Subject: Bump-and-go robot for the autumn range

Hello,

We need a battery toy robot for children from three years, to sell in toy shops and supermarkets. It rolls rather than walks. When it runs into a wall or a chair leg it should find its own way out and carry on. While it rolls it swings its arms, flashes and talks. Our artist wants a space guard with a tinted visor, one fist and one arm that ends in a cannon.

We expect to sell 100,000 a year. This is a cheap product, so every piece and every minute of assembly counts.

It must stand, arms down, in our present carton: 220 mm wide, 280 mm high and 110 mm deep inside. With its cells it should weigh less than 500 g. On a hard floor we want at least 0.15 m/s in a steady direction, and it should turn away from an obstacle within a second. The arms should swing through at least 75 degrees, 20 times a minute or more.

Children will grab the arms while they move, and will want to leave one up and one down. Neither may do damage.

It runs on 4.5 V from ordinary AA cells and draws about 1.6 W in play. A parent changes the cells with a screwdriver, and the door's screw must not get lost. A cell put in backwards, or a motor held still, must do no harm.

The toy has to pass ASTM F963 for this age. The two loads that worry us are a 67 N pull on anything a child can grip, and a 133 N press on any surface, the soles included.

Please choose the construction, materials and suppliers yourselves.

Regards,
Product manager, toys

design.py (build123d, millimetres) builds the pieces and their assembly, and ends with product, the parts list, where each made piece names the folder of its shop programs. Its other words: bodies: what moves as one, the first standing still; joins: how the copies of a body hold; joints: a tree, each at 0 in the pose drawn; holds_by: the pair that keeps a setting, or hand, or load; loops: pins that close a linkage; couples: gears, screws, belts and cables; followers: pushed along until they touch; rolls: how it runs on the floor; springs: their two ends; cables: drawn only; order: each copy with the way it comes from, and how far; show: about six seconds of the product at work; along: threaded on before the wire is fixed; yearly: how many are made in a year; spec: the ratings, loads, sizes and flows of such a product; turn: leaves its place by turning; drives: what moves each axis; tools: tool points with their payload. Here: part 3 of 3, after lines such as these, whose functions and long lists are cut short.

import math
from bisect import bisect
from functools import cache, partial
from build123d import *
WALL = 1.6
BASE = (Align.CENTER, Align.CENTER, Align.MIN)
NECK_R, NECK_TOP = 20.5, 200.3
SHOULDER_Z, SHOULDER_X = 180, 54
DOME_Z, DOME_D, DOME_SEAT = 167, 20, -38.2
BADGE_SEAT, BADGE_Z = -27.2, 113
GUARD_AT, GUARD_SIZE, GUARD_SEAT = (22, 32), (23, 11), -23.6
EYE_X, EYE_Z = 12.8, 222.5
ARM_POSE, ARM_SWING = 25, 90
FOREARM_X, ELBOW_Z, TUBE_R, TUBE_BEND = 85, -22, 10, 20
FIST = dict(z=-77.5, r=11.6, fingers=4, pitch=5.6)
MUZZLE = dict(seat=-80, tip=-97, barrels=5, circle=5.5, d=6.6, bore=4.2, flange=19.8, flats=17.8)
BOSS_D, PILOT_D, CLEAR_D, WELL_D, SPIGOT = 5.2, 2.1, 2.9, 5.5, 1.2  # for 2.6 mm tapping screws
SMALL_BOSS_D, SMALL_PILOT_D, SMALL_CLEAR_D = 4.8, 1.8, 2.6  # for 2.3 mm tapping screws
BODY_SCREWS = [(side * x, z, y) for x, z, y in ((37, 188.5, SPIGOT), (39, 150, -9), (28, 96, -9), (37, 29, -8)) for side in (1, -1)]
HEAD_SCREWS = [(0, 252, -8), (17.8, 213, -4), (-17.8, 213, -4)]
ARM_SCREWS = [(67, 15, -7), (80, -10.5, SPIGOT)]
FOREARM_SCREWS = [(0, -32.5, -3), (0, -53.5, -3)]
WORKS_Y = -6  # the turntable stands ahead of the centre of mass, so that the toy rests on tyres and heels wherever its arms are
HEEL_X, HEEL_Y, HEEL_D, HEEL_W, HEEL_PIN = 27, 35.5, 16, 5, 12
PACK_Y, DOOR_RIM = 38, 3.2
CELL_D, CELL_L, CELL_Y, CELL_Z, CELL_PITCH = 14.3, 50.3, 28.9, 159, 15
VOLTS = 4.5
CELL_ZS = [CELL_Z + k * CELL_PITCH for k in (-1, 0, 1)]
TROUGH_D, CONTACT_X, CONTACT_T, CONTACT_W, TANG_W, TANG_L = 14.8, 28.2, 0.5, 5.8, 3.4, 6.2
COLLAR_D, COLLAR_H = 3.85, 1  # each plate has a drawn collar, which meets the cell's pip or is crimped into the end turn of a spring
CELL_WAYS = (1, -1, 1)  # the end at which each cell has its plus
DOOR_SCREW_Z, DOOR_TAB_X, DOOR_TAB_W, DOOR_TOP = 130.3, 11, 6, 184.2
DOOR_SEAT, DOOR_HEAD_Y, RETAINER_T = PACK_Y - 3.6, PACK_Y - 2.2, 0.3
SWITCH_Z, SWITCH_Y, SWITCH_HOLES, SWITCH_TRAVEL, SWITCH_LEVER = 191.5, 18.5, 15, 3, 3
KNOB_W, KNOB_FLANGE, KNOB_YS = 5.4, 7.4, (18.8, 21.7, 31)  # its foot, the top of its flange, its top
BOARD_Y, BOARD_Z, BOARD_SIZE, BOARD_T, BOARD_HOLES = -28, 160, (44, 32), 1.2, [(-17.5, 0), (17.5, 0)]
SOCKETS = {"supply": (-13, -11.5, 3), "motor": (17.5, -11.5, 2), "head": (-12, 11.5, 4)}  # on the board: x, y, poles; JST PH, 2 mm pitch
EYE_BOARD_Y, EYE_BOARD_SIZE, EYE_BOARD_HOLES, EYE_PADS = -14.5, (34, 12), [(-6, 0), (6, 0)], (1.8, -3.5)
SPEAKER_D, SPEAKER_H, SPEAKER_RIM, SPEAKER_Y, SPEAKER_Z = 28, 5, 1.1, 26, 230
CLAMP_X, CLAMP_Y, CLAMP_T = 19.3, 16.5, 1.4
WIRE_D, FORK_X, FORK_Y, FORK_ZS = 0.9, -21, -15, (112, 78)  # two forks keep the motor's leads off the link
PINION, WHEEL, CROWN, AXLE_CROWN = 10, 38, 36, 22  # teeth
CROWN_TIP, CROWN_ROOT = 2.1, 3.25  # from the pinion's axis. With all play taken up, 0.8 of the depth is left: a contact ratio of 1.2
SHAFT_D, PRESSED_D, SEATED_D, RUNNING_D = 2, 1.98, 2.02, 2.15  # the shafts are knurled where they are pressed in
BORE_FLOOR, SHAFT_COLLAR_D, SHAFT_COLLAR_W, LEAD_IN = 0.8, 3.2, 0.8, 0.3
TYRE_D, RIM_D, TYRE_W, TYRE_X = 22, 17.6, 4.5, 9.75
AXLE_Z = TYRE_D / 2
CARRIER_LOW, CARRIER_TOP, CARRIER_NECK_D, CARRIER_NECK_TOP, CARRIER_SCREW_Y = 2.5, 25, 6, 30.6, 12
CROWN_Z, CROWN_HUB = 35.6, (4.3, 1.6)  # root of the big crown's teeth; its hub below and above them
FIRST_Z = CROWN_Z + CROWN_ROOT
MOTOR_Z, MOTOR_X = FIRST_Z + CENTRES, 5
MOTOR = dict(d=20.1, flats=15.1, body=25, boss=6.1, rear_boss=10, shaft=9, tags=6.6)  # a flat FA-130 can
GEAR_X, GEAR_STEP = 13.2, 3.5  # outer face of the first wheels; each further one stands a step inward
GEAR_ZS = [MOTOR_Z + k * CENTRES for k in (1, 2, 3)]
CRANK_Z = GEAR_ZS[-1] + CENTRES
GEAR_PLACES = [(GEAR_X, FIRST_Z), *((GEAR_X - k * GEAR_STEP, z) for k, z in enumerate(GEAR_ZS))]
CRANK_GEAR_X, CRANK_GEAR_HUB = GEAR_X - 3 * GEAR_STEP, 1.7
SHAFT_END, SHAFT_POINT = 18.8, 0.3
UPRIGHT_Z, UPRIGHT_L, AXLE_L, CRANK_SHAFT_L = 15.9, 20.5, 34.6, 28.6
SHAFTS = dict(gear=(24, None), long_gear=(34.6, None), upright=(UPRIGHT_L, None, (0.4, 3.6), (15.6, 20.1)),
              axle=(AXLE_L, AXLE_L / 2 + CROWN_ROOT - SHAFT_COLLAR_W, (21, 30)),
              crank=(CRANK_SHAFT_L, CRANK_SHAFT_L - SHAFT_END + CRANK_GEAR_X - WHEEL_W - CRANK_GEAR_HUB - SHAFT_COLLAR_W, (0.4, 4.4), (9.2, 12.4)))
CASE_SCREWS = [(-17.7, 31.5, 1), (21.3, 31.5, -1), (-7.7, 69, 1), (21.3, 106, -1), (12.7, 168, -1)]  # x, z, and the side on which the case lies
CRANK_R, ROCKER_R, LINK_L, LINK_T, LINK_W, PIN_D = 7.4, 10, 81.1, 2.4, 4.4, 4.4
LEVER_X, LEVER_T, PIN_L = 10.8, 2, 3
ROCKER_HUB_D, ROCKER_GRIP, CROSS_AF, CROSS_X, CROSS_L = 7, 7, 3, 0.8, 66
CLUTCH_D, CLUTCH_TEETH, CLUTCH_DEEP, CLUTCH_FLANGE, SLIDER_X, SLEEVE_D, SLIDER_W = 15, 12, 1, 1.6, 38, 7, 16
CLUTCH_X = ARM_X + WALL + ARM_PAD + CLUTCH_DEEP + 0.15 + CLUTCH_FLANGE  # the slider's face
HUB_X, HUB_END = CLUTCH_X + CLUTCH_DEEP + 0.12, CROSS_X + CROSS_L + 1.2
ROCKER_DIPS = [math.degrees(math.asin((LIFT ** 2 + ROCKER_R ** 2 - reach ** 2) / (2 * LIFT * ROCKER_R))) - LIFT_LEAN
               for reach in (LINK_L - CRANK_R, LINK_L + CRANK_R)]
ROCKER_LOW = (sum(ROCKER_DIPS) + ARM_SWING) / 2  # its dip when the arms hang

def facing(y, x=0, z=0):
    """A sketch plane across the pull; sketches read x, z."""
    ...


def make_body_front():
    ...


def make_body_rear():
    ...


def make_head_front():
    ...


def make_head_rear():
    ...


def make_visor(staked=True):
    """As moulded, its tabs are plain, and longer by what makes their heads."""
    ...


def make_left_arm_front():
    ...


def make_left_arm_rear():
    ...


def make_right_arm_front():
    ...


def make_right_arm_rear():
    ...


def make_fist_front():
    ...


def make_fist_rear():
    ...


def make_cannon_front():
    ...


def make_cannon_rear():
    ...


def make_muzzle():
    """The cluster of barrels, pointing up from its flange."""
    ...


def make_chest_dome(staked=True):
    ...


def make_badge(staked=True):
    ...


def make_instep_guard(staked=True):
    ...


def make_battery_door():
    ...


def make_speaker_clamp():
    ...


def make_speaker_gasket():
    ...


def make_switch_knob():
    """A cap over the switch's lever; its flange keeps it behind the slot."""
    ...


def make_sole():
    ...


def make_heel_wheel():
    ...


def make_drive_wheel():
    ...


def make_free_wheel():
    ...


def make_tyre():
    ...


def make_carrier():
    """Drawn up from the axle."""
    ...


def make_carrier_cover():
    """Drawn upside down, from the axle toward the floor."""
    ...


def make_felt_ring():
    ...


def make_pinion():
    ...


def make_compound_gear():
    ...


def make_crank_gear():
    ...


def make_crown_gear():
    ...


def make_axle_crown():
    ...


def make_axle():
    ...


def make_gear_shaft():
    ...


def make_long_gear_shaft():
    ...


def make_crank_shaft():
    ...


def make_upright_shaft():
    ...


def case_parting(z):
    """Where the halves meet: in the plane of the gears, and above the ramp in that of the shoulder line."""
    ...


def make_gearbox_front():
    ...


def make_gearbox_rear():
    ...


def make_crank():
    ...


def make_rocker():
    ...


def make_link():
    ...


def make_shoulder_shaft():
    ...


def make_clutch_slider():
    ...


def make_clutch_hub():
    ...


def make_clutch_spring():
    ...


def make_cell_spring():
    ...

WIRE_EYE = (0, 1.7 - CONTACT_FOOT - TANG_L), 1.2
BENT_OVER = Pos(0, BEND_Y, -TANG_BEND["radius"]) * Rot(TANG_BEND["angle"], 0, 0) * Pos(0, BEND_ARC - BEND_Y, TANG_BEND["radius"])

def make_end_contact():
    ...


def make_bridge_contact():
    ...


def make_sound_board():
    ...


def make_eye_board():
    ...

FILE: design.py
# Bought parts

def make_motor():
    with BuildPart() as motor:
        for less, top, length in (0, 0, MOTOR["body"] - 5), (1, 5 - MOTOR["body"], 5):  # can, end cap
            with BuildSketch(Plane.XY.offset(top)):
                Circle((MOTOR["d"] - less) / 2)
                Rectangle(30, MOTOR["flats"] - less, mode=Mode.INTERSECT)
            extrude(amount=-length)
        fillet(motor.faces().sort_by(Axis.Z)[-1].edges(), 0.9)
        Cylinder(MOTOR["boss"] / 2, 1.6, align=BASE)
        with Locations((0, 0, -MOTOR["body"] - 2.3)):
            Cylinder(MOTOR["rear_boss"] / 2, 2.3, align=BASE)
        Cylinder(SHAFT_D / 2 + 0.02, 5.2, mode=Mode.SUBTRACT)
        with Locations((MOTOR["tags"], 0, -MOTOR["body"] - 3), (-MOTOR["tags"], 0, -MOTOR["body"] - 3)):
            Box(0.4, 2, 3, align=BASE)
    return motor.part


def make_motor_shaft():
    with BuildPart() as spindle:
        with Locations((0, 0, -2.5)):
            Cylinder(SHAFT_D / 2, MOTOR["shaft"] + 2.5, align=BASE)
        chamfer(spindle.edges().group_by(Axis.Z)[-1], 0.2)
    return spindle.part


def make_motor_capacitor():
    """A ceramic disc; its leads end on z = 0, on the motor's tags."""
    with BuildPart() as capacitor:
        with Locations((0, 0, 1.2)):
            Cylinder(2.2, 1.8)
            Box(2 * MOTOR["tags"] + 0.5, 0.5, 0.5)
        with GridLocations(2 * MOTOR["tags"], 1, 2, 1):
            Box(0.5, 0.5, 1.2, align=BASE)
    return capacitor.part


def make_speaker():
    r = SPEAKER_D / 2
    with BuildPart() as speaker:
        with BuildSketch(Plane.XZ):
            Polygon((0, -SPEAKER_H), (6.75, -SPEAKER_H), (6.75, -3.1), (11.3, -3.1), (11.7, -SPEAKER_RIM), (r, -SPEAKER_RIM),
                    (r, 0), (r - 2, 0), (r - 2, -0.4), (4.9, -1.8), (0, -0.6), align=None)
        revolve(axis=Axis.Z)
        with Locations((0, -8.9, -3.4)):  # solder pads
            Box(5, 3.6, 0.6)
    return speaker.part


def make_switch():
    with BuildPart() as switch:
        with Locations((0, 0, -0.4)):
            Box(SWITCH_HOLES + 4.6, 5.7, 0.4, align=BASE)
            with GridLocations(SWITCH_HOLES, 1, 2, 1):
                Cylinder(1.25, 2, mode=Mode.SUBTRACT)
        with Locations((0, 0, -5)):
            Box(10.4, 5.7, 5, align=BASE)
            with GridLocations(3, 1, 3, 1):
                Box(0.5, 1.6, 5)
        Box(SWITCH_LEVER + 0.1 + SWITCH_TRAVEL, SWITCH_LEVER + 0.1, 3, mode=Mode.SUBTRACT)
    return switch.part


def make_switch_lever():
    with BuildPart() as knob:
        with Locations((0, 0, -1.45)):
            Box(SWITCH_LEVER, SWITCH_LEVER, 1.45 + 5, align=BASE)
        chamfer(knob.edges().group_by(Axis.Z)[-1], 0.4)
    return knob.part


def socket(poles):
    with BuildPart() as housing:
        Box(2 * poles + 1.9, 4.5, 6, align=BASE)
        with Locations((0, 0, 1.5)):
            Box(2 * poles + 0.9, 3.3, 6, align=BASE, mode=Mode.SUBTRACT)
            with Locations((0, 2, 1.5)):  # its key
                Box(1, 2, 6, align=BASE, mode=Mode.SUBTRACT)
    return housing.part


def plug(poles):
    with BuildPart() as housing:
        with Locations((0, 0, 1.5)):
            Box(2 * poles + 0.92, 3.32, 5, align=BASE)
        with Locations((0, 1.8, 3.2)):
            Box(0.9, 0.8, 3, align=BASE)
        with Locations((0, 0, 6)):
            Box(2 * poles + 1.8, 4.5, 2, align=BASE)
    return housing.part


def make_socket():
    return socket(2)


def make_supply_socket():
    return socket(3)


def make_head_socket():
    return socket(4)


def make_plug():
    return plug(2)


def make_supply_plug():
    return plug(3)


def make_head_plug():
    return plug(4)


def make_cell():
    with BuildPart() as cell:
        Cylinder(CELL_D / 2, CELL_L - 1.2, align=BASE)
        chamfer(cell.edges().filter_by(GeomType.CIRCLE), 0.4)
        Cylinder(2.55, CELL_L, align=BASE)
    return cell.part


def tapping_screw(d, length, head_d, head_h):
    with BuildPart() as screw:
        with BuildSketch(Plane.XZ):
            Polygon((0, -length), (0.25, -length), (d / 2, 0.8 * d - length), (d / 2, 0), (head_d / 2, 0),
                    (head_d / 2, 0.58 * head_h), (head_d / 3, head_h), (0, head_h), align=None)
        revolve(axis=Axis.Z)
        with Locations((0, 0, head_h)):  # cross recess
            Box(d, 0.6, head_h, mode=Mode.SUBTRACT)
            Box(0.6, d, head_h, mode=Mode.SUBTRACT)
    return screw.part


def make_screw():
    return tapping_screw(2.6, 8, 4.9, 2.16)


def make_small_screw():
    return tapping_screw(2.3, 6, 4.4, 1.91)


def washer(bore, outside, thick):
    with BuildPart() as ring:
        Cylinder(outside / 2, thick, align=BASE)
        Cylinder(bore / 2, thick, align=BASE, mode=Mode.SUBTRACT)
    return ring.part


def make_link_washer():
    return washer(2.7, 6, 0.5)


def make_screw_retainer():
    return washer(SMALL_PILOT_D, 5, RETAINER_T)


def make_heel_pin():
    with BuildPart() as pin:
        Cylinder(SHAFT_D / 2, HEEL_PIN, align=BASE)
        chamfer(pin.edges().filter_by(GeomType.CIRCLE), SHAFT_D / 10)
    return pin.part


# Where the pieces stand

def along_x(x, z, way=1, y=0):
    """Lays a piece's z along x, either way, with its x up."""
    return Plane((x, y, z), x_dir=(0, 0, 1), z_dir=(way, 0, 0)).location


def to_front(x, y, z):
    return facing(y, x, z).location


def to_back(x, y, z):
    return Plane((x, y, z), x_dir=(-1, 0, 0), z_dir=(0, 1, 0)).location


def in_bay(end, z):
    return Pos(end * CONTACT_X, CELL_Y, z) * Rot(0, 90 * end, 0)


def swung(y, z, degrees):
    """The place of a lever that points forward and so many degrees up."""
    return along_x(-LEVER_X, z, -1, y) * Rot(0, 0, degrees - 90)


ARM = Pos(0, 0, SHOULDER_Z) * Rot(-ARM_POSE, 0, 0)
WORKS = Pos(0, WORKS_Y, 0)
ROCKER = swung(0, SHOULDER_Z, ARM_POSE - ROCKER_LOW)
ROCKER_PIN = (ROCKER * Pos(ROCKER_R, 0, 0)).position
SPAN = ROCKER_PIN - Vector(-LEVER_X, WORKS_Y, CRANK_Z)
CRANK_LAG = math.acos((SPAN.length ** 2 + CRANK_R ** 2 - LINK_L ** 2) / (2 * SPAN.length * CRANK_R))
CRANK = swung(WORKS_Y, CRANK_Z, math.degrees(math.atan2(SPAN.Z, -SPAN.Y) - CRANK_LAG))
CRANK_PIN = (CRANK * Pos(CRANK_R, 0, 0)).position
LINK = Plane(CRANK_PIN, x_dir=ROCKER_PIN - CRANK_PIN, z_dir=(1, 0, 0)).location * Pos(0, 0, -(PIN_L + LINK_T) / 2)
BOARD = to_back(0, BOARD_Y, BOARD_Z)
SOCKET_AT = {name: BOARD * Pos(x, y, BOARD_T) for name, (x, y, _) in SOCKETS.items()}
MOTOR_TAG_X = MOTOR_X - MOTOR["body"] - 3
CELL_END = CONTACT_X - COLLAR_H - CELL_L  # a cell's minus end

if __name__ == "__main__":
    screw, small_screw, tyre, guard = make_screw(), make_small_screw(), make_tyre(), make_instep_guard()
    pinion, compound_gear = make_pinion(), make_compound_gear()
    left, right = ARM * Pos(FOREARM_X, 0, 0), ARM * Pos(-FOREARM_X, 0, 0)
    pins = [CRANK * Pos(CRANK_R, 0, PIN_L), ROCKER * Pos(ROCKER_R, 0, PIN_L)]
    in_well = lambda x, z, y: to_back(x, y + WALL, z)
    assembly = Compound(children=[
        Location() * make_body_front(),  # Body front-1
        Location() * make_body_rear(),  # Body rear-1
        *[in_well(*place) * screw for place in BODY_SCREWS],  # Body screw
        to_front(0, DOME_SEAT, DOME_Z) * make_chest_dome(),  # Chest dome-1
        to_front(0, BADGE_SEAT, BADGE_Z) * make_badge(),  # Badge-1
        *[to_front(side * GUARD_AT[0], GUARD_SEAT, GUARD_AT[1]) * guard for side in (1, -1)],  # Instep guard
        Location() * make_sole(),  # Sole-1
        *[along_x(side * HEEL_X, HEEL_D / 2, y=HEEL_Y) * make_heel_wheel() for side in (1, -1)],  # Heel wheel
        *[along_x(side * HEEL_X - HEEL_PIN / 2, HEEL_D / 2, y=HEEL_Y) * make_heel_pin() for side in (1, -1)],  # Heel pin

        Location() * make_head_front(),  # Head front-1

        Location() * make_head_rear(),  # Head rear-1
        *[in_well(*place) * screw for place in HEAD_SCREWS],  # Head screw
        Location() * make_visor(),  # Visor-1
        to_front(0, EYE_BOARD_Y + BOARD_T, EYE_Z) * make_eye_board(),  # Eye board-1
        *[to_back(x, EYE_BOARD_Y + BOARD_T, EYE_Z + z) * small_screw for x, z in EYE_BOARD_HOLES],  # Eye board screw
        to_back(0, SPEAKER_Y, SPEAKER_Z) * make_speaker(),  # Speaker-1
        to_front(0, SPEAKER_Y - SPEAKER_RIM, SPEAKER_Z) * make_speaker_gasket(),  # Speaker gasket-1
        to_back(0, CLAMP_Y - CLAMP_T, SPEAKER_Z) * make_speaker_clamp(),  # Speaker clamp-1
        *[to_front(side * CLAMP_X, CLAMP_Y - CLAMP_T, SPEAKER_Z) * small_screw for side in (1, -1)],  # Speaker screw

        ARM * make_left_arm_front(),  # Left arm front-1
        ARM * make_left_arm_rear(),  # Left arm rear-1
        ARM * make_right_arm_front(),  # Right arm front-1
        ARM * make_right_arm_rear(),  # Right arm rear-1
        *[ARM * in_well(side * x, z, y) * screw for side in (1, -1) for x, z, y in ARM_SCREWS],  # Arm screw
        left * make_fist_front(),  # Fist front-1
        left * make_fist_rear(),  # Fist rear-1
        right * make_cannon_front(),  # Cannon front-1
        right * make_cannon_rear(),  # Cannon rear-1
        right * Pos(0, 0, MUZZLE["seat"]) * Rot(180, 0, 0) * make_muzzle(),  # Muzzle-1
        *[elbow * in_well(*place) * screw for elbow in (left, right) for place in FOREARM_SCREWS],  # Forearm screw

        WORKS * make_gearbox_front(),  # Gearbox front-1
        WORKS * make_gearbox_rear(),  # Gearbox rear-1
        *[WORKS * in_well(x, z, case_parting(z) + SPIGOT) * screw for x, z, _ in CASE_SCREWS],  # Gearbox screw
        WORKS * along_x(MOTOR_X, MOTOR_Z) * Rot(0, 0, 90) * make_motor(),  # Motor-1
        WORKS * along_x(MOTOR_X, MOTOR_Z) * make_motor_shaft(),  # Motor shaft-1
        WORKS * along_x(MOTOR_TAG_X, MOTOR_Z, -1) * Rot(0, 0, 90) * make_motor_capacitor(),  # Motor capacitor-1
        WORKS * along_x(MOTOR_X + MOTOR["shaft"] + BORE_FLOOR, MOTOR_Z, -1) * pinion,  # Pinion-1
        *[WORKS * along_x(x, z, -1) * compound_gear for x, z in GEAR_PLACES],  # Compound gear
        WORKS * along_x(CRANK_GEAR_X, CRANK_Z, -1) * make_crank_gear(),  # Crank gear-1
        WORKS * along_x(SHAFT_END - SHAFTS["long_gear"][0], FIRST_Z) * make_long_gear_shaft(),  # Long gear shaft-1
        *[WORKS * along_x(SHAFT_END - SHAFTS["gear"][0], z) * make_gear_shaft() for z in GEAR_ZS],  # Gear shaft
        WORKS * along_x(SHAFT_END - CRANK_SHAFT_L, CRANK_Z) * make_crank_shaft(),  # Crank shaft-1

        WORKS * Pos(0, 0, CROWN_Z) * make_crown_gear(),  # Crown gear-1
        WORKS * Pos(0, 0, UPRIGHT_Z) * make_upright_shaft(),  # Upright shaft-1
        WORKS * Pos(0, 0, UPRIGHT_Z - BORE_FLOOR) * pinion,  # Pinion-2
        WORKS * Pos(0, 0, CARRIER_TOP) * make_felt_ring(),  # Felt ring-1
        WORKS * Pos(0, 0, AXLE_Z) * make_carrier(),  # Carrier-1
        WORKS * Pos(0, 0, AXLE_Z) * Rot(180, 0, 0) * make_carrier_cover(),  # Carrier cover-1
        *[WORKS * Pos(0, side * CARRIER_SCREW_Y, AXLE_Z - SPIGOT - WALL) * Rot(180, 0, 0) * screw for side in (1, -1)],  # Carrier screw
        WORKS * along_x(-AXLE_L / 2, AXLE_Z) * make_axle(),  # Axle-1
        WORKS * along_x(CROWN_ROOT, AXLE_Z, -1) * make_axle_crown(),  # Axle crown-1
        WORKS * along_x(TYRE_X, AXLE_Z) * make_drive_wheel(),  # Drive wheel-1
        WORKS * along_x(-TYRE_X, AXLE_Z) * make_free_wheel(),  # Free wheel-1
        *[WORKS * along_x(side * TYRE_X, AXLE_Z) * tyre for side in (1, -1)],  # Tyre

        CRANK * make_crank(),  # Crank-1
        ROCKER * make_rocker(),  # Rocker-1
        LINK * make_link(),  # Link-1
        *[pin * make_link_washer() for pin in pins],  # Link washer
        *[pin * Pos(0, 0, 0.5) * small_screw for pin in pins],  # Link screw
        *[ARM * along_x(side * CROSS_X, 0, side) * make_shoulder_shaft() for side in (1, -1)],  # Shoulder shaft
        *[ARM * along_x(side * LEVER_X, 0, side) * make_clutch_spring() for side in (1, -1)],  # Clutch spring
        *[ARM * along_x(side * CLUTCH_X, 0, side) * make_clutch_slider() for side in (1, -1)],  # Clutch slider
        *[ARM * along_x(side * HUB_X, 0, -side) * make_clutch_hub() for side in (1, -1)],  # Clutch hub

        BOARD * make_sound_board(),  # Sound board-1
        *[BOARD * Pos(x, y, BOARD_T) * small_screw for x, y in BOARD_HOLES],  # Board screw
        SOCKET_AT["motor"] * make_socket(),  # Socket-1
        SOCKET_AT["motor"] * make_plug(),  # Plug-1
        SOCKET_AT["supply"] * make_supply_socket(),  # Supply socket-1
        SOCKET_AT["supply"] * make_supply_plug(),  # Supply plug-1
        SOCKET_AT["head"] * make_head_socket(),  # Head socket-1
        SOCKET_AT["head"] * make_head_plug(),  # Head plug-1
        to_back(0, SWITCH_Y, SWITCH_Z) * make_switch(),  # Switch-1
        to_back(-SWITCH_TRAVEL / 2, SWITCH_Y, SWITCH_Z) * make_switch_lever(),  # Switch lever-1
        to_back(-SWITCH_TRAVEL / 2, KNOB_YS[0], SWITCH_Z) * make_switch_knob(),  # Switch knob-1
        *[to_front(side * SWITCH_HOLES / 2, SWITCH_Y - 0.4, SWITCH_Z) * small_screw for side in (1, -1)],  # Switch screw
        in_bay(1, CELL_ZS[2]) * make_end_contact(),  # End contact-1
        in_bay(-1, CELL_ZS[0]) * make_end_contact(),  # End contact-2
        in_bay(1, CELL_Z - CELL_PITCH / 2) * make_bridge_contact(),  # Bridge contact-1
        in_bay(-1, CELL_Z + CELL_PITCH / 2) * make_bridge_contact(),  # Bridge contact-2
        *[along_x(-way * CONTACT_X, z, way, CELL_Y) * make_cell_spring() for z, way in zip(CELL_ZS, CELL_WAYS)],  # Cell spring
        *[along_x(way * CELL_END, z, way, CELL_Y) * make_cell() for z, way in zip(CELL_ZS, CELL_WAYS)],  # Cell
        Location() * make_battery_door(),  # Battery door-1
        to_back(0, DOOR_HEAD_Y, DOOR_SCREW_Z) * small_screw,  # Door screw-1
        to_back(0, DOOR_SEAT, DOOR_SCREW_Z) * make_screw_retainer(),  # Screw retainer-1
    ])


def made(material, finish, *names, **more):
    return {name: {"folder": name.lower().replace(" ", "_"), "material": material, "finish": finish, **more} for name in names}


def bought(what, *names, **more):
    return {name: {"bought": what, **more} for name in names}


def copies(name, *numbers):
    return [f"{name}-{n}" for n in numbers]


def hinge(name, on, moves, at, axis=(1, 0, 0), **more):
    return {"name": name, "type": "hinge", "on": on, "moves": moves, "at": list(at), "axis": list(axis), **more}


def mesh(follows, drive, ratio, *between, **more):
    return {"follows": follows, "drive": drive, "ratio": ratio, "between": list(between), **more}


def put(way, travel, *names, **more):
    return {"put": list(names), "from": list(way), "travel": travel, **more}


def group(name, first, *steps):
    return {"group": name, "steps": [{"put": first if isinstance(first, list) else [first]}, *steps]}


def wire(colour, *stations):
    """A 28 AWG wire in PVC through (place, direction) stations."""
    return {"d": WIRE_D, "finish": f"{colour} plastic", "through": [["body", list(place), list(way)] for place, way in stations]}


def plug_pole(name, pole):
    return tuple((SOCKET_AT[name] * Pos(2 * pole - SOCKETS[name][2] - 1, 0, 8)).position)


def arm_steps(side, hand, screws, *inside):
    """An upper arm is closed over its clutch, and the forearm over the elbow."""
    return [put(ARM_AHEAD, 35, f"{side} arm front-1"), put(ARM_BEHIND, 35, f"{side} arm rear-1"),
            put(ARM_BEHIND, 35, *copies("Arm screw", *screws)), put(ARM_AHEAD, 25, f"{hand} front-1"),
            *(put(ARM_BEHIND, 25, name) for name in inside), put(ARM_BEHIND, 30, f"{hand} rear-1"),
            put(ARM_BEHIND, 30, *copies("Forearm screw", *screws))]


def clutch_steps(n, way):
    return [put(way, 15, f"Shoulder shaft-{n}"), put(way, 60, f"Clutch spring-{n}"),
            put(way, 35, f"Clutch slider-{n}"), put(way, 10, f"Clutch hub-{n}")]


LEFT, RIGHT, AHEAD, BEHIND, ABOVE, BELOW = (1, 0, 0), (-1, 0, 0), (0, -1, 0), (0, 1, 0), (0, 0, 1), (0, 0, -1)
ARM_AHEAD, ARM_BEHIND = (tuple((ARM * Pos(0, y, 0)).position - ARM.position) for y in (-1, 1))
STAGE = -WHEEL / PINION
EYE = BENT_OVER * Pos(*WIRE_EYE[0], CONTACT_T + 0.3)
PLUS_EYE, MINUS_EYE = ((in_bay(end, z) * EYE).position for end, z in ((1, CELL_ZS[2]), (-1, CELL_ZS[0])))
SWITCH_PIN_Y = SWITCH_Y - 7.5
UPRIGHT_TURNS = -STAGE ** 3 * PINION / CROWN  # for one of the crank
SWIVEL = 360 / UPRIGHT_TURNS
GEARS = ["second gear", "third gear", "fourth gear"]

product = {
    "name": "T13 bump-and-go battery toy robot",
    "yearly": 100000,
    "pieces": {
        **made("ABS", "white plastic", "Body front", "Body rear", "Head front", "Head rear",
               "Left arm front", "Left arm rear", "Right arm front", "Right arm rear",
               "Sole", "Battery door", "Speaker clamp", "Drive wheel", "Free wheel"),
        **made("ABS", "#1f66cc translucent plastic", "Visor", set=True),
        **made("ABS", "#14399c translucent plastic", "Fist front", "Fist rear", "Cannon front", "Cannon rear", "Muzzle"),
        **made("ABS", "smoked black translucent plastic", "Chest dome", set=True),
        **made("ABS", "black plastic", "Badge", "Instep guard", set=True),
        **made("ABS", "black plastic", "Gearbox front", "Gearbox rear", "Carrier", "Carrier cover", "Switch knob"),
        **made("acetal (POM)", "white plastic", "Pinion", "Compound gear", "Crank gear", "Crown gear",
               "Axle crown", "Crank", "Link", "Rocker", "Clutch slider", "Clutch hub"),
        **made("acetal (POM)", "black plastic", "Heel wheel"),
        **made("TPE", "black rubber", "Tyre"),
        **made("felt", "grey felt", "Felt ring"),
        **made("cold-heading steel C10C", "steel", "Axle", "Gear shaft", "Long gear shaft", "Crank shaft", "Upright shaft"),
        **made("free-cutting steel 11SMnPb30", "steel", "Shoulder shaft"),
        **made("spring steel", "steel", "Clutch spring"),
        **made("spring steel", "nickel", "Cell spring"),
        **made("steel DC01", "nickel", "End contact", "Bridge contact", set=True),
        **made("FR4", "green plastic", "Sound board", "Eye board"),
        **bought("TAPPING 2.6x8", "Body screw", "Head screw", "Arm screw", "Forearm screw", "Gearbox screw", "Carrier screw"),
        **bought("TAPPING 2.3x6", "Board screw", "Eye board screw", "Speaker screw", "Switch screw", "Link screw", "Door screw"),
        **bought("ISO7089 M2.5", "Link washer"),
        **bought("ISO2338 2x12", "Heel pin"),
        **bought("retaining washer for 2.3 mm screws, 1.8 x 5 x 0.3", "Screw retainer", material="PA6", finish="white plastic", grams=0.01),
        **bought("EVA foam speaker gasket 28 x 24 x 2", "Speaker gasket", material="foam", finish="black rubber", grams=0.03),
        **bought("CELL AA", "Cell"),  # the buyer fits them
        **bought("small brushed DC motor 130, 6 V, 12500 rpm, knurled shaft", "Motor", material="steel", finish="zinc steel", grams=16.6),
        **bought("small brushed DC motor 130, 6 V, 12500 rpm, knurled shaft", "Motor shaft", material="steel", finish="steel", grams=0.3),
        **bought("ceramic disc capacitor 100 nF 50 V", "Motor capacitor", material="ceramic", finish="orange plastic", grams=0.1),
        **bought("speaker 28 mm, 32 ohm, 0.5 W", "Speaker", material="steel", finish="zinc steel", grams=5.5),
        **bought("slide switch SS-12F15G5, 0.5 A 50 V, with detent", "Switch", material="steel", finish="zinc steel", grams=0.9),
        **bought("slide switch SS-12F15G5, 0.5 A 50 V, with detent", "Switch lever", material="PA6", finish="black plastic", grams=0.1),
        **bought("socket JST B2B-PH-K, 2 poles, 2 A", "Socket", material="PA6", finish="white plastic", grams=0.15),
        **bought("socket JST B3B-PH-K, 3 poles, 2 A", "Supply socket", material="PA6", finish="white plastic", grams=0.2),
        **bought("socket JST B4B-PH-K, 4 poles, 2 A", "Head socket", material="PA6", finish="white plastic", grams=0.3),
        **bought("plug JST PHR-2 with crimp contacts, 2 A", "Plug", material="PA6", finish="white plastic", grams=0.15),
        **bought("plug JST PHR-3 with crimp contacts, 2 A", "Supply plug", material="PA6", finish="white plastic", grams=0.2),
        **bought("plug JST PHR-4 with crimp contacts, 2 A", "Head plug", material="PA6", finish="white plastic", grams=0.3),
    },
    "bodies": {
        "body": ["Body front-1", "Body rear-1"],
        "rotor": ["Motor shaft-1", "Pinion-1"],
        "first gear": ["Compound gear-1"],
        "upright": ["Crown gear-1", "Upright shaft-1", "Pinion-2"],
        "turntable": ["Carrier-1", "Carrier cover-1", *copies("Carrier screw", 1, 2)],
        "axle": ["Axle-1", "Axle crown-1", "Drive wheel-1", "Tyre-1"],
        "free wheel": ["Free wheel-1", "Tyre-2"],
        **{name: [f"Compound gear-{k + 2}"] for k, name in enumerate(GEARS)},
        "crank": ["Crank gear-1", "Crank shaft-1", "Crank-1", "Link washer-1", "Link screw-1"],
        "link": ["Link-1"],
        "shoulder shaft": ["Rocker-1", *copies("Shoulder shaft", 1, 2), "Link washer-2", "Link screw-2", *copies("Clutch spring", 1, 2),
                           *copies("Clutch hub", 1, 2)],
        "left slider": ["Clutch slider-1"],
        "right slider": ["Clutch slider-2"],
        "left arm": ["Left arm front-1", "Left arm rear-1", "Fist front-1", "Fist rear-1",
                     *copies("Arm screw", 1, 2), *copies("Forearm screw", 1, 2)],
        "right arm": ["Right arm front-1", "Right arm rear-1", "Cannon front-1", "Cannon rear-1", "Muzzle-1",
                      *copies("Arm screw", 3, 4), *copies("Forearm screw", 3, 4)],
        "left heel": ["Heel wheel-1"],
        "right heel": ["Heel wheel-2"],
        "switch lever": ["Switch lever-1", "Switch knob-1"],
    },
    "joins": [
        *([name, "Body front-1", "stake"] for name in ("Chest dome-1", "Badge-1", "Instep guard-1", "Instep guard-2")),
        ["Visor-1", "Head front-1", "stake"],
        # Gears, crank and drive wheel sit on knurls; hexagons key rocker and clutch hubs; the tyres are stretched over beads
        *([gear, shaft, "press"] for gear, shaft in (
            ("Pinion-1", "Motor shaft-1"), ("Crank gear-1", "Crank shaft-1"), ("Crank-1", "Crank shaft-1"), ("Crown gear-1", "Upright shaft-1"),
            ("Pinion-2", "Upright shaft-1"), ("Axle crown-1", "Axle-1"), ("Drive wheel-1", "Axle-1"),
            ("Tyre-1", "Drive wheel-1"), ("Tyre-2", "Free wheel-1"))),
        *([name, f"Shoulder shaft-{n}", "press"] for n in (1, 2) for name in ("Rocker-1", f"Clutch hub-{n}")),
        ["Sole-1", "Gearbox front-1", "press"],
        # The contacts are rigid plates, and the cell springs do the pressing. Their tangs are bent over, not upset
        *([name, "Body rear-1", "stake"] for name in (*copies("End contact", 1, 2), *copies("Bridge contact", 1, 2))),
        ["Cell spring-1", "End contact-2", "crimp"], ["Cell spring-2", "Bridge contact-1", "crimp"],
        ["Cell spring-3", "Bridge contact-2", "crimp"],
        ["Switch knob-1", "Switch lever-1", "press"], ["Motor capacitor-1", "Motor-1", "solder"],
        *([name, "Sound board-1", "solder"] for name in ("Socket-1", "Supply socket-1", "Head socket-1")),
        # The plugs hold by their friction locks, and pull out by hand
        ["Plug-1", "Socket-1", "press"], ["Supply plug-1", "Supply socket-1", "press"], ["Head plug-1", "Head socket-1", "press"],
    ],
    # Gears, shafts and the arms' journals are greased; the clutches' teeth and the felt ring are left dry
    "joints": [
        hinge("upright", "body", "upright", (0, WORKS_Y, CROWN_Z), ABOVE),
        # A differential: the upright shaft rolls the wheels, or carries the turntable round when the toy is blocked. The turntable's neck
        # and felt ring bear in the gearbox, but its angle is counted from the upright shaft, which runs inside it
        hinge("turntable", "upright", "turntable", (0, WORKS_Y, CARRIER_TOP), ABOVE),
        hinge("wheel axle", "turntable", "axle", (0, WORKS_Y, AXLE_Z)),
        hinge("free wheel", "turntable", "free wheel", (-TYRE_X, WORKS_Y, AXLE_Z)),
        hinge("shoulders", "body", "shoulder shaft", (0, 0, SHOULDER_Z), RIGHT, range=[round(ROCKER_LOW - dip - ARM_POSE, 2) for dip in ROCKER_DIPS]),
        # Both arms swing with the cross shaft; a hand can click each round on its sprung tooth clutch
        hinge("left clutch", "shoulder shaft", "left arm", (SHOULDER_X, 0, SHOULDER_Z), RIGHT, holds_by=["Clutch hub-1", "Clutch slider-1"]),
        hinge("right clutch", "shoulder shaft", "right arm", (-SHOULDER_X, 0, SHOULDER_Z), RIGHT, holds_by=["Clutch hub-2", "Clutch slider-2"]),
        {"name": "left slider", "type": "slide", "on": "left arm", "moves": "left slider",
         "at": [CLUTCH_X, 0, SHOULDER_Z], "axis": [-1, 0, 0], "range": [-0.1, CLUTCH_DEEP]},
        {"name": "right slider", "type": "slide", "on": "right arm", "moves": "right slider",
         "at": [-CLUTCH_X, 0, SHOULDER_Z], "axis": [1, 0, 0], "range": [-0.1, CLUTCH_DEEP]},
        hinge("crank", "body", "crank", (0, WORKS_Y, CRANK_Z)),
        hinge("link", "crank", "link", CRANK_PIN),
        *(hinge(name, "body", name, (GEAR_X, WORKS_Y, z)) for name, z in zip(GEARS, GEAR_ZS)),
        hinge("rotor", "body", "rotor", (MOTOR_X, WORKS_Y, MOTOR_Z)),
        hinge("first gear", "body", "first gear", (GEAR_X, WORKS_Y, FIRST_Z)),
        hinge("left heel", "body", "left heel", (HEEL_X, HEEL_Y, HEEL_D / 2)),
        hinge("right heel", "body", "right heel", (-HEEL_X, HEEL_Y, HEEL_D / 2)),
        {"name": "switch", "type": "slide", "on": "body", "moves": "switch lever", "at": [0, SWITCH_Y, SWITCH_Z], "axis": [1, 0, 0],
         "range": [0, SWITCH_TRAVEL], "holds_by": ["Switch-1", "Switch lever-1"]},
    ],
    "loops": [{"between": ["link", "shoulder shaft"], "at": list(ROCKER_PIN), "axis": [1, 0, 0]}],
    "couples": [
        mesh("fourth gear", "crank", STAGE, "Compound gear-4", "Crank gear-1"),
        mesh("third gear", "fourth gear", STAGE, "Compound gear-3", "Compound gear-4"),
        mesh("second gear", "third gear", STAGE, "Compound gear-2", "Compound gear-3"),
        mesh("rotor", "second gear", STAGE, "Pinion-1", "Compound gear-2"),
        mesh("first gear", "rotor", 1 / STAGE, "Compound gear-1", "Pinion-1"),
        mesh("upright", "first gear", PINION / CROWN, "Crown gear-1", "Compound gear-1"),
        mesh("wheel axle", "turntable", PINION / AXLE_CROWN, "Axle crown-1", "Pinion-2", planet=True),
    ],
    "followers": [{"joint": "left slider", "between": ["Clutch slider-1", "Clutch hub-1"], "toward": -1},
                  {"joint": "right slider", "between": ["Clutch slider-2", "Clutch hub-2"], "toward": -1}],
    "springs": [{"copy": f"Clutch spring-{n}", "from": ["shoulder shaft", [side * LEVER_X, 0, SHOULDER_Z]],
                 "to": [body, [side * SLIDER_X, 0, SHOULDER_Z]]}
                for n, side, body in ((1, 1, "left slider"), (2, -1, "right slider"))],
    "rolls": {"along": [0, -1, 0], "wheels": [["wheel axle", "Tyre-1"], ["free wheel", "Tyre-2"], ["left heel", "Heel wheel-1"],
                                              ["right heel", "Heel wheel-2"]], "driven_by": "wheel axle"},
    # The one motor gives 0.5 mN m at 5700 rpm on the 3.8 V that reach it: 208 to 1 to the crank (27 swings a minute) and 30 to 1 to the
    # wheels (0.22 m/s). It drives wheels and turntable too, but is listed once, at the crank, with the torque that they leave
    "drives": [
        {"joint": "crank", "by": ["Motor-1", "Motor shaft-1"], "rated": 0.04, "peak": 0.15, "speed": 165},
    ],
    "tools": [{"on": "Fist front-1", "at": list((ARM * Pos(FOREARM_X, 0, FIST["z"] - FIST["r"])).position), "payload_kg": 0},
              {"on": "Muzzle-1", "at": list((ARM * Pos(-FOREARM_X, 0, MUZZLE["tip"])).position), "payload_kg": 0}],
    # One rail: three AA cells, 4.5 V, 0.35 A running and 0.75 A with the motor stalled. Their plus (red) runs to J1, a series diode, a
    # 0.75 A fuse and a 4 A MOSFET; the black wire is the return. The slide switch is the only stop: it ties the MOSFET's gate (brown) to
    # minus, and carries 0.4 mA; open, it cuts the whole rail. The motor hangs on that rail at J2 (orange, blue), behind a 0.25 A fuse of its
    # own that trips if it is held. The voice chip drives the chest lamp on the board, and through J3 the eye lamps (yellow, green) and, by a
    # transistor and 10 ohms, the speaker (white, grey; 0.1 A, 0.35 W at most). There is no sensor, brake or encoder, and no wire crosses
    # a joint. The three leads of J1 hang in a loop, so that the back can be lifted off before it is unplugged.
    "cables": [
        wire("red", (PLUS_EYE, (-1, -1, 0)), ((22, 11, 160), (0, -0.2, -1)), ((23, 7, 128), BELOW), ((23, -1, 118), AHEAD),
             ((21, -9, 128), (-0.2, 0, 1)), ((17, -11.5, 143), (-0.3, -0.1, 1)), (plug_pole("supply", 1), AHEAD)),
        wire("black", (MINUS_EYE, (1, -1, 0)), ((-15, 14, 142), (1, 0, -0.2)), ((0, 13, 138), (1, -0.2, -0.3)),
             ((17.5, 7, 125), (0.3, -0.3, -1)), ((19, -2, 116), AHEAD), ((17, -10, 126), (-0.1, -0.1, 1)), ((13.5, -12, 143), ABOVE),
             (plug_pole("supply", 2), AHEAD)),
        wire("black", (MINUS_EYE, (1, -1, 0.5)), ((-20, 12, 158), ABOVE), ((-17, 10, 184), (0.6, -0.3, 1)),
             ((-8.5, 6, 191), (1, 0, 0.3)), ((0, SWITCH_PIN_Y, SWITCH_Z), BEHIND)),
        wire("brown", ((3, SWITCH_PIN_Y, SWITCH_Z), AHEAD), ((8, 6, 190), (1, -0.1, -0.2)), ((16, 8, 184), (0.4, 0.3, -1)),
             ((18, 9, 160), BELOW), ((14, 6, 126), (-0.1, -0.2, -1)), ((14, -2, 117), AHEAD), ((13, -10, 127), (-0.1, -0.1, 1)),
             ((11, -13, 143), ABOVE), (plug_pole("supply", 3), AHEAD)),
        *(wire(colour, (plug_pole("motor", pole), BEHIND), ((-17.4 - 1.5 * pole, -14, 142.5), (-0.3, 0, -1)),
               ((FORK_X + 1.5 - pole, FORK_Y, 132), BELOW), *(((FORK_X + 1.5 - pole, FORK_Y, z), BELOW) for z in FORK_ZS),
               ((MOTOR_TAG_X, WORKS_Y + side * MOTOR["tags"], MOTOR_Z + 11), BELOW),
               ((MOTOR_TAG_X + 0.5, WORKS_Y + side * MOTOR["tags"], MOTOR_Z + 1), BELOW))
          for colour, pole, side in (("orange", 1, -1), ("blue", 2, 1))),
        *(wire(colour, (plug_pole("head", pole), BEHIND), ((12 - 2 * pole, -10, 181), (-0.4, 0.4, 1)), ((5 - 2 * pole, -3, NECK_TOP), ABOVE), end)
          for colour, pole, end in (("yellow", 1, ((EYE_PADS[0], EYE_BOARD_Y + BOARD_T, EYE_Z + EYE_PADS[1]), AHEAD)),
                                    ("green", 2, ((-EYE_PADS[0], EYE_BOARD_Y + BOARD_T, EYE_Z + EYE_PADS[1]), AHEAD)),
                                    ("white", 3, ((1.5, SPEAKER_Y - 3.7, SPEAKER_Z - 8.9), BEHIND)),
                                    ("grey", 4, ((-1.5, SPEAKER_Y - 3.7, SPEAKER_Z - 8.9), BEHIND)))),
    ],
    "order": [
        group("drive wheel", "Drive wheel-1", put(LEFT, 8, "Tyre-1")),
        group("free wheel", "Free wheel-1", put(RIGHT, 8, "Tyre-2")),
        group("axle", "Axle-1", put(LEFT, 18, "Axle crown-1"), put(LEFT, 14, "@drive wheel"), put(RIGHT, 14, "@free wheel")),
        group("upright", "Upright shaft-1", put(BELOW, 8, "Pinion-2")),
        # The crown gear is pressed on while the drum is still open, with the pinion on an anvil
        group("turntable", "Carrier-1", put(ABOVE, 10, "Felt ring-1"), put(BELOW, 30, "@upright"), put(ABOVE, 10, "Crown gear-1"),
              put(BELOW, 15, "@axle"), put(BELOW, 15, "Carrier cover-1"), put(BELOW, 20, *copies("Carrier screw", 1, 2))),
        group("motor", ["Motor-1", "Motor shaft-1"], put(LEFT, 8, "Pinion-1"), put(RIGHT, 6, "Motor capacitor-1")),
        group("first gear", "Long gear shaft-1", put(LEFT, 15, "Compound gear-1")),
        *(group(name, f"Gear shaft-{k + 1}", put(LEFT, 22, f"Compound gear-{k + 2}")) for k, name in enumerate(GEARS)),
        group("crank", "Crank shaft-1", put(LEFT, 23, "Crank gear-1"), put(RIGHT, 8, "Crank-1")),
        group("rocker", "Rocker-1", *clutch_steps(1, LEFT), *clutch_steps(2, RIGHT)),
        group("left heel", "Heel pin-1", put(LEFT, 12, "Heel wheel-1")),
        group("right heel", "Heel pin-2", put(RIGHT, 12, "Heel wheel-2")),
        group("sole", "Sole-1", put(ABOVE, 15, "@left heel", "@right heel")),
        group("gear train", "@turntable", *(put(ABOVE, 15, f"@{name}") for name in ("first gear", "motor", *GEARS, "crank"))),
        # Arms and sole are fast on the gearbox before it goes into the front shell, so that one gripper carries them all
        group("works", "Gearbox front-1", put(BEHIND, 35, "@gear train"), put(BEHIND, 35, "@rocker"),
              put(BEHIND, 30, "Gearbox rear-1"), put(BEHIND, 25, *copies("Gearbox screw", *range(1, 6))),
              put(RIGHT, 8, "Link-1"), put(RIGHT, 8, *copies("Link washer", 1, 2)), put(RIGHT, 12, *copies("Link screw", 1, 2)),
              *arm_steps("Left", "Fist", (1, 2)), *arm_steps("Right", "Cannon", (3, 4), "Muzzle-1"), put(BELOW, 20, "@sole")),
        group("back of head", "Head rear-1", put(AHEAD, 35, "Speaker-1"), put(AHEAD, 35, "Speaker gasket-1"),
              put(AHEAD, 35, "Speaker clamp-1"), put(AHEAD, 30, *copies("Speaker screw", 1, 2))),
        group("head", "Head front-1", put(AHEAD, 20, "Visor-1"), put(BEHIND, 25, "Eye board-1"), put(BEHIND, 30, *copies("Eye board screw", 1, 2)),
              put(BEHIND, 20, "@back of head"), put(BEHIND, 50, *copies("Head screw", 1, 2, 3))),
        group("board", "Sound board-1", put(BEHIND, 8, "Socket-1", "Supply socket-1", "Head socket-1")),
        group("minus contact", "End contact-2", put(LEFT, 8, "Cell spring-1")),
        group("lower bridge", "Bridge contact-1", put(RIGHT, 8, "Cell spring-2")),
        group("upper bridge", "Bridge contact-2", put(LEFT, 8, "Cell spring-3")),
        group("back", "Body rear-1", put(BEHIND, 25, "End contact-1", "@minus contact", "@lower bridge", "@upper bridge"),
              put(AHEAD, 40, "Switch knob-1"), put(AHEAD, 40, "Switch-1", "Switch lever-1"), put(AHEAD, 40, *copies("Switch screw", 1, 2))),
        {"put": ["Body front-1"]},
        put(AHEAD, 15, "Chest dome-1", "Badge-1", *copies("Instep guard", 1, 2)),
        put(BEHIND, 32, "@board"),
        put(BEHIND, 38, *copies("Board screw", 1, 2)),
        put(BEHIND, 40, "@head"),
        put(BEHIND, 30, "Head plug-1"),
        put(BEHIND, 60, "@works"),
        put(BEHIND, 30, "Plug-1"),
        put(BEHIND, 30, "Supply plug-1"),
        put(BEHIND, 60, "@back"),
        put(BEHIND, 55, *copies("Body screw", *range(1, 9))),
        put(BEHIND, 20, *copies("Cell", 1, 2, 3)),
        put(BEHIND, 8, "Screw retainer-1"),
        {"put": ["Battery door-1"], "turn": {"at": [0, PACK_Y - WALL, DOOR_TOP], "axis": [1, 0, 0], "angle": 10}, "path": [[0, 0.4, -2], [0, 12, 0]]},
        put(BEHIND, 12, "Door screw-1"),
    ],
    "show": [
        {"move": {"switch": SWITCH_TRAVEL}, "seconds": 0.3},
        {"light": True, "seconds": 0.3},
        {"move": {"crank": 360, "turntable": 360 * UPRIGHT_TURNS}, "seconds": 2, "steady": True},
        {"move": {"crank": 360 + SWIVEL}, "seconds": 1, "steady": True},
        {"move": {"crank": 720, "turntable": (720 - SWIVEL) * UPRIGHT_TURNS}, "seconds": 2, "steady": True},
        {"move": {"left clutch": 60, "right clutch": 30}, "seconds": 1},
    ],
    "spec": {"size": [210, None, 260], "grams": 360, "volts": VOLTS, "watts": 1.6, "use": "toy"},
}
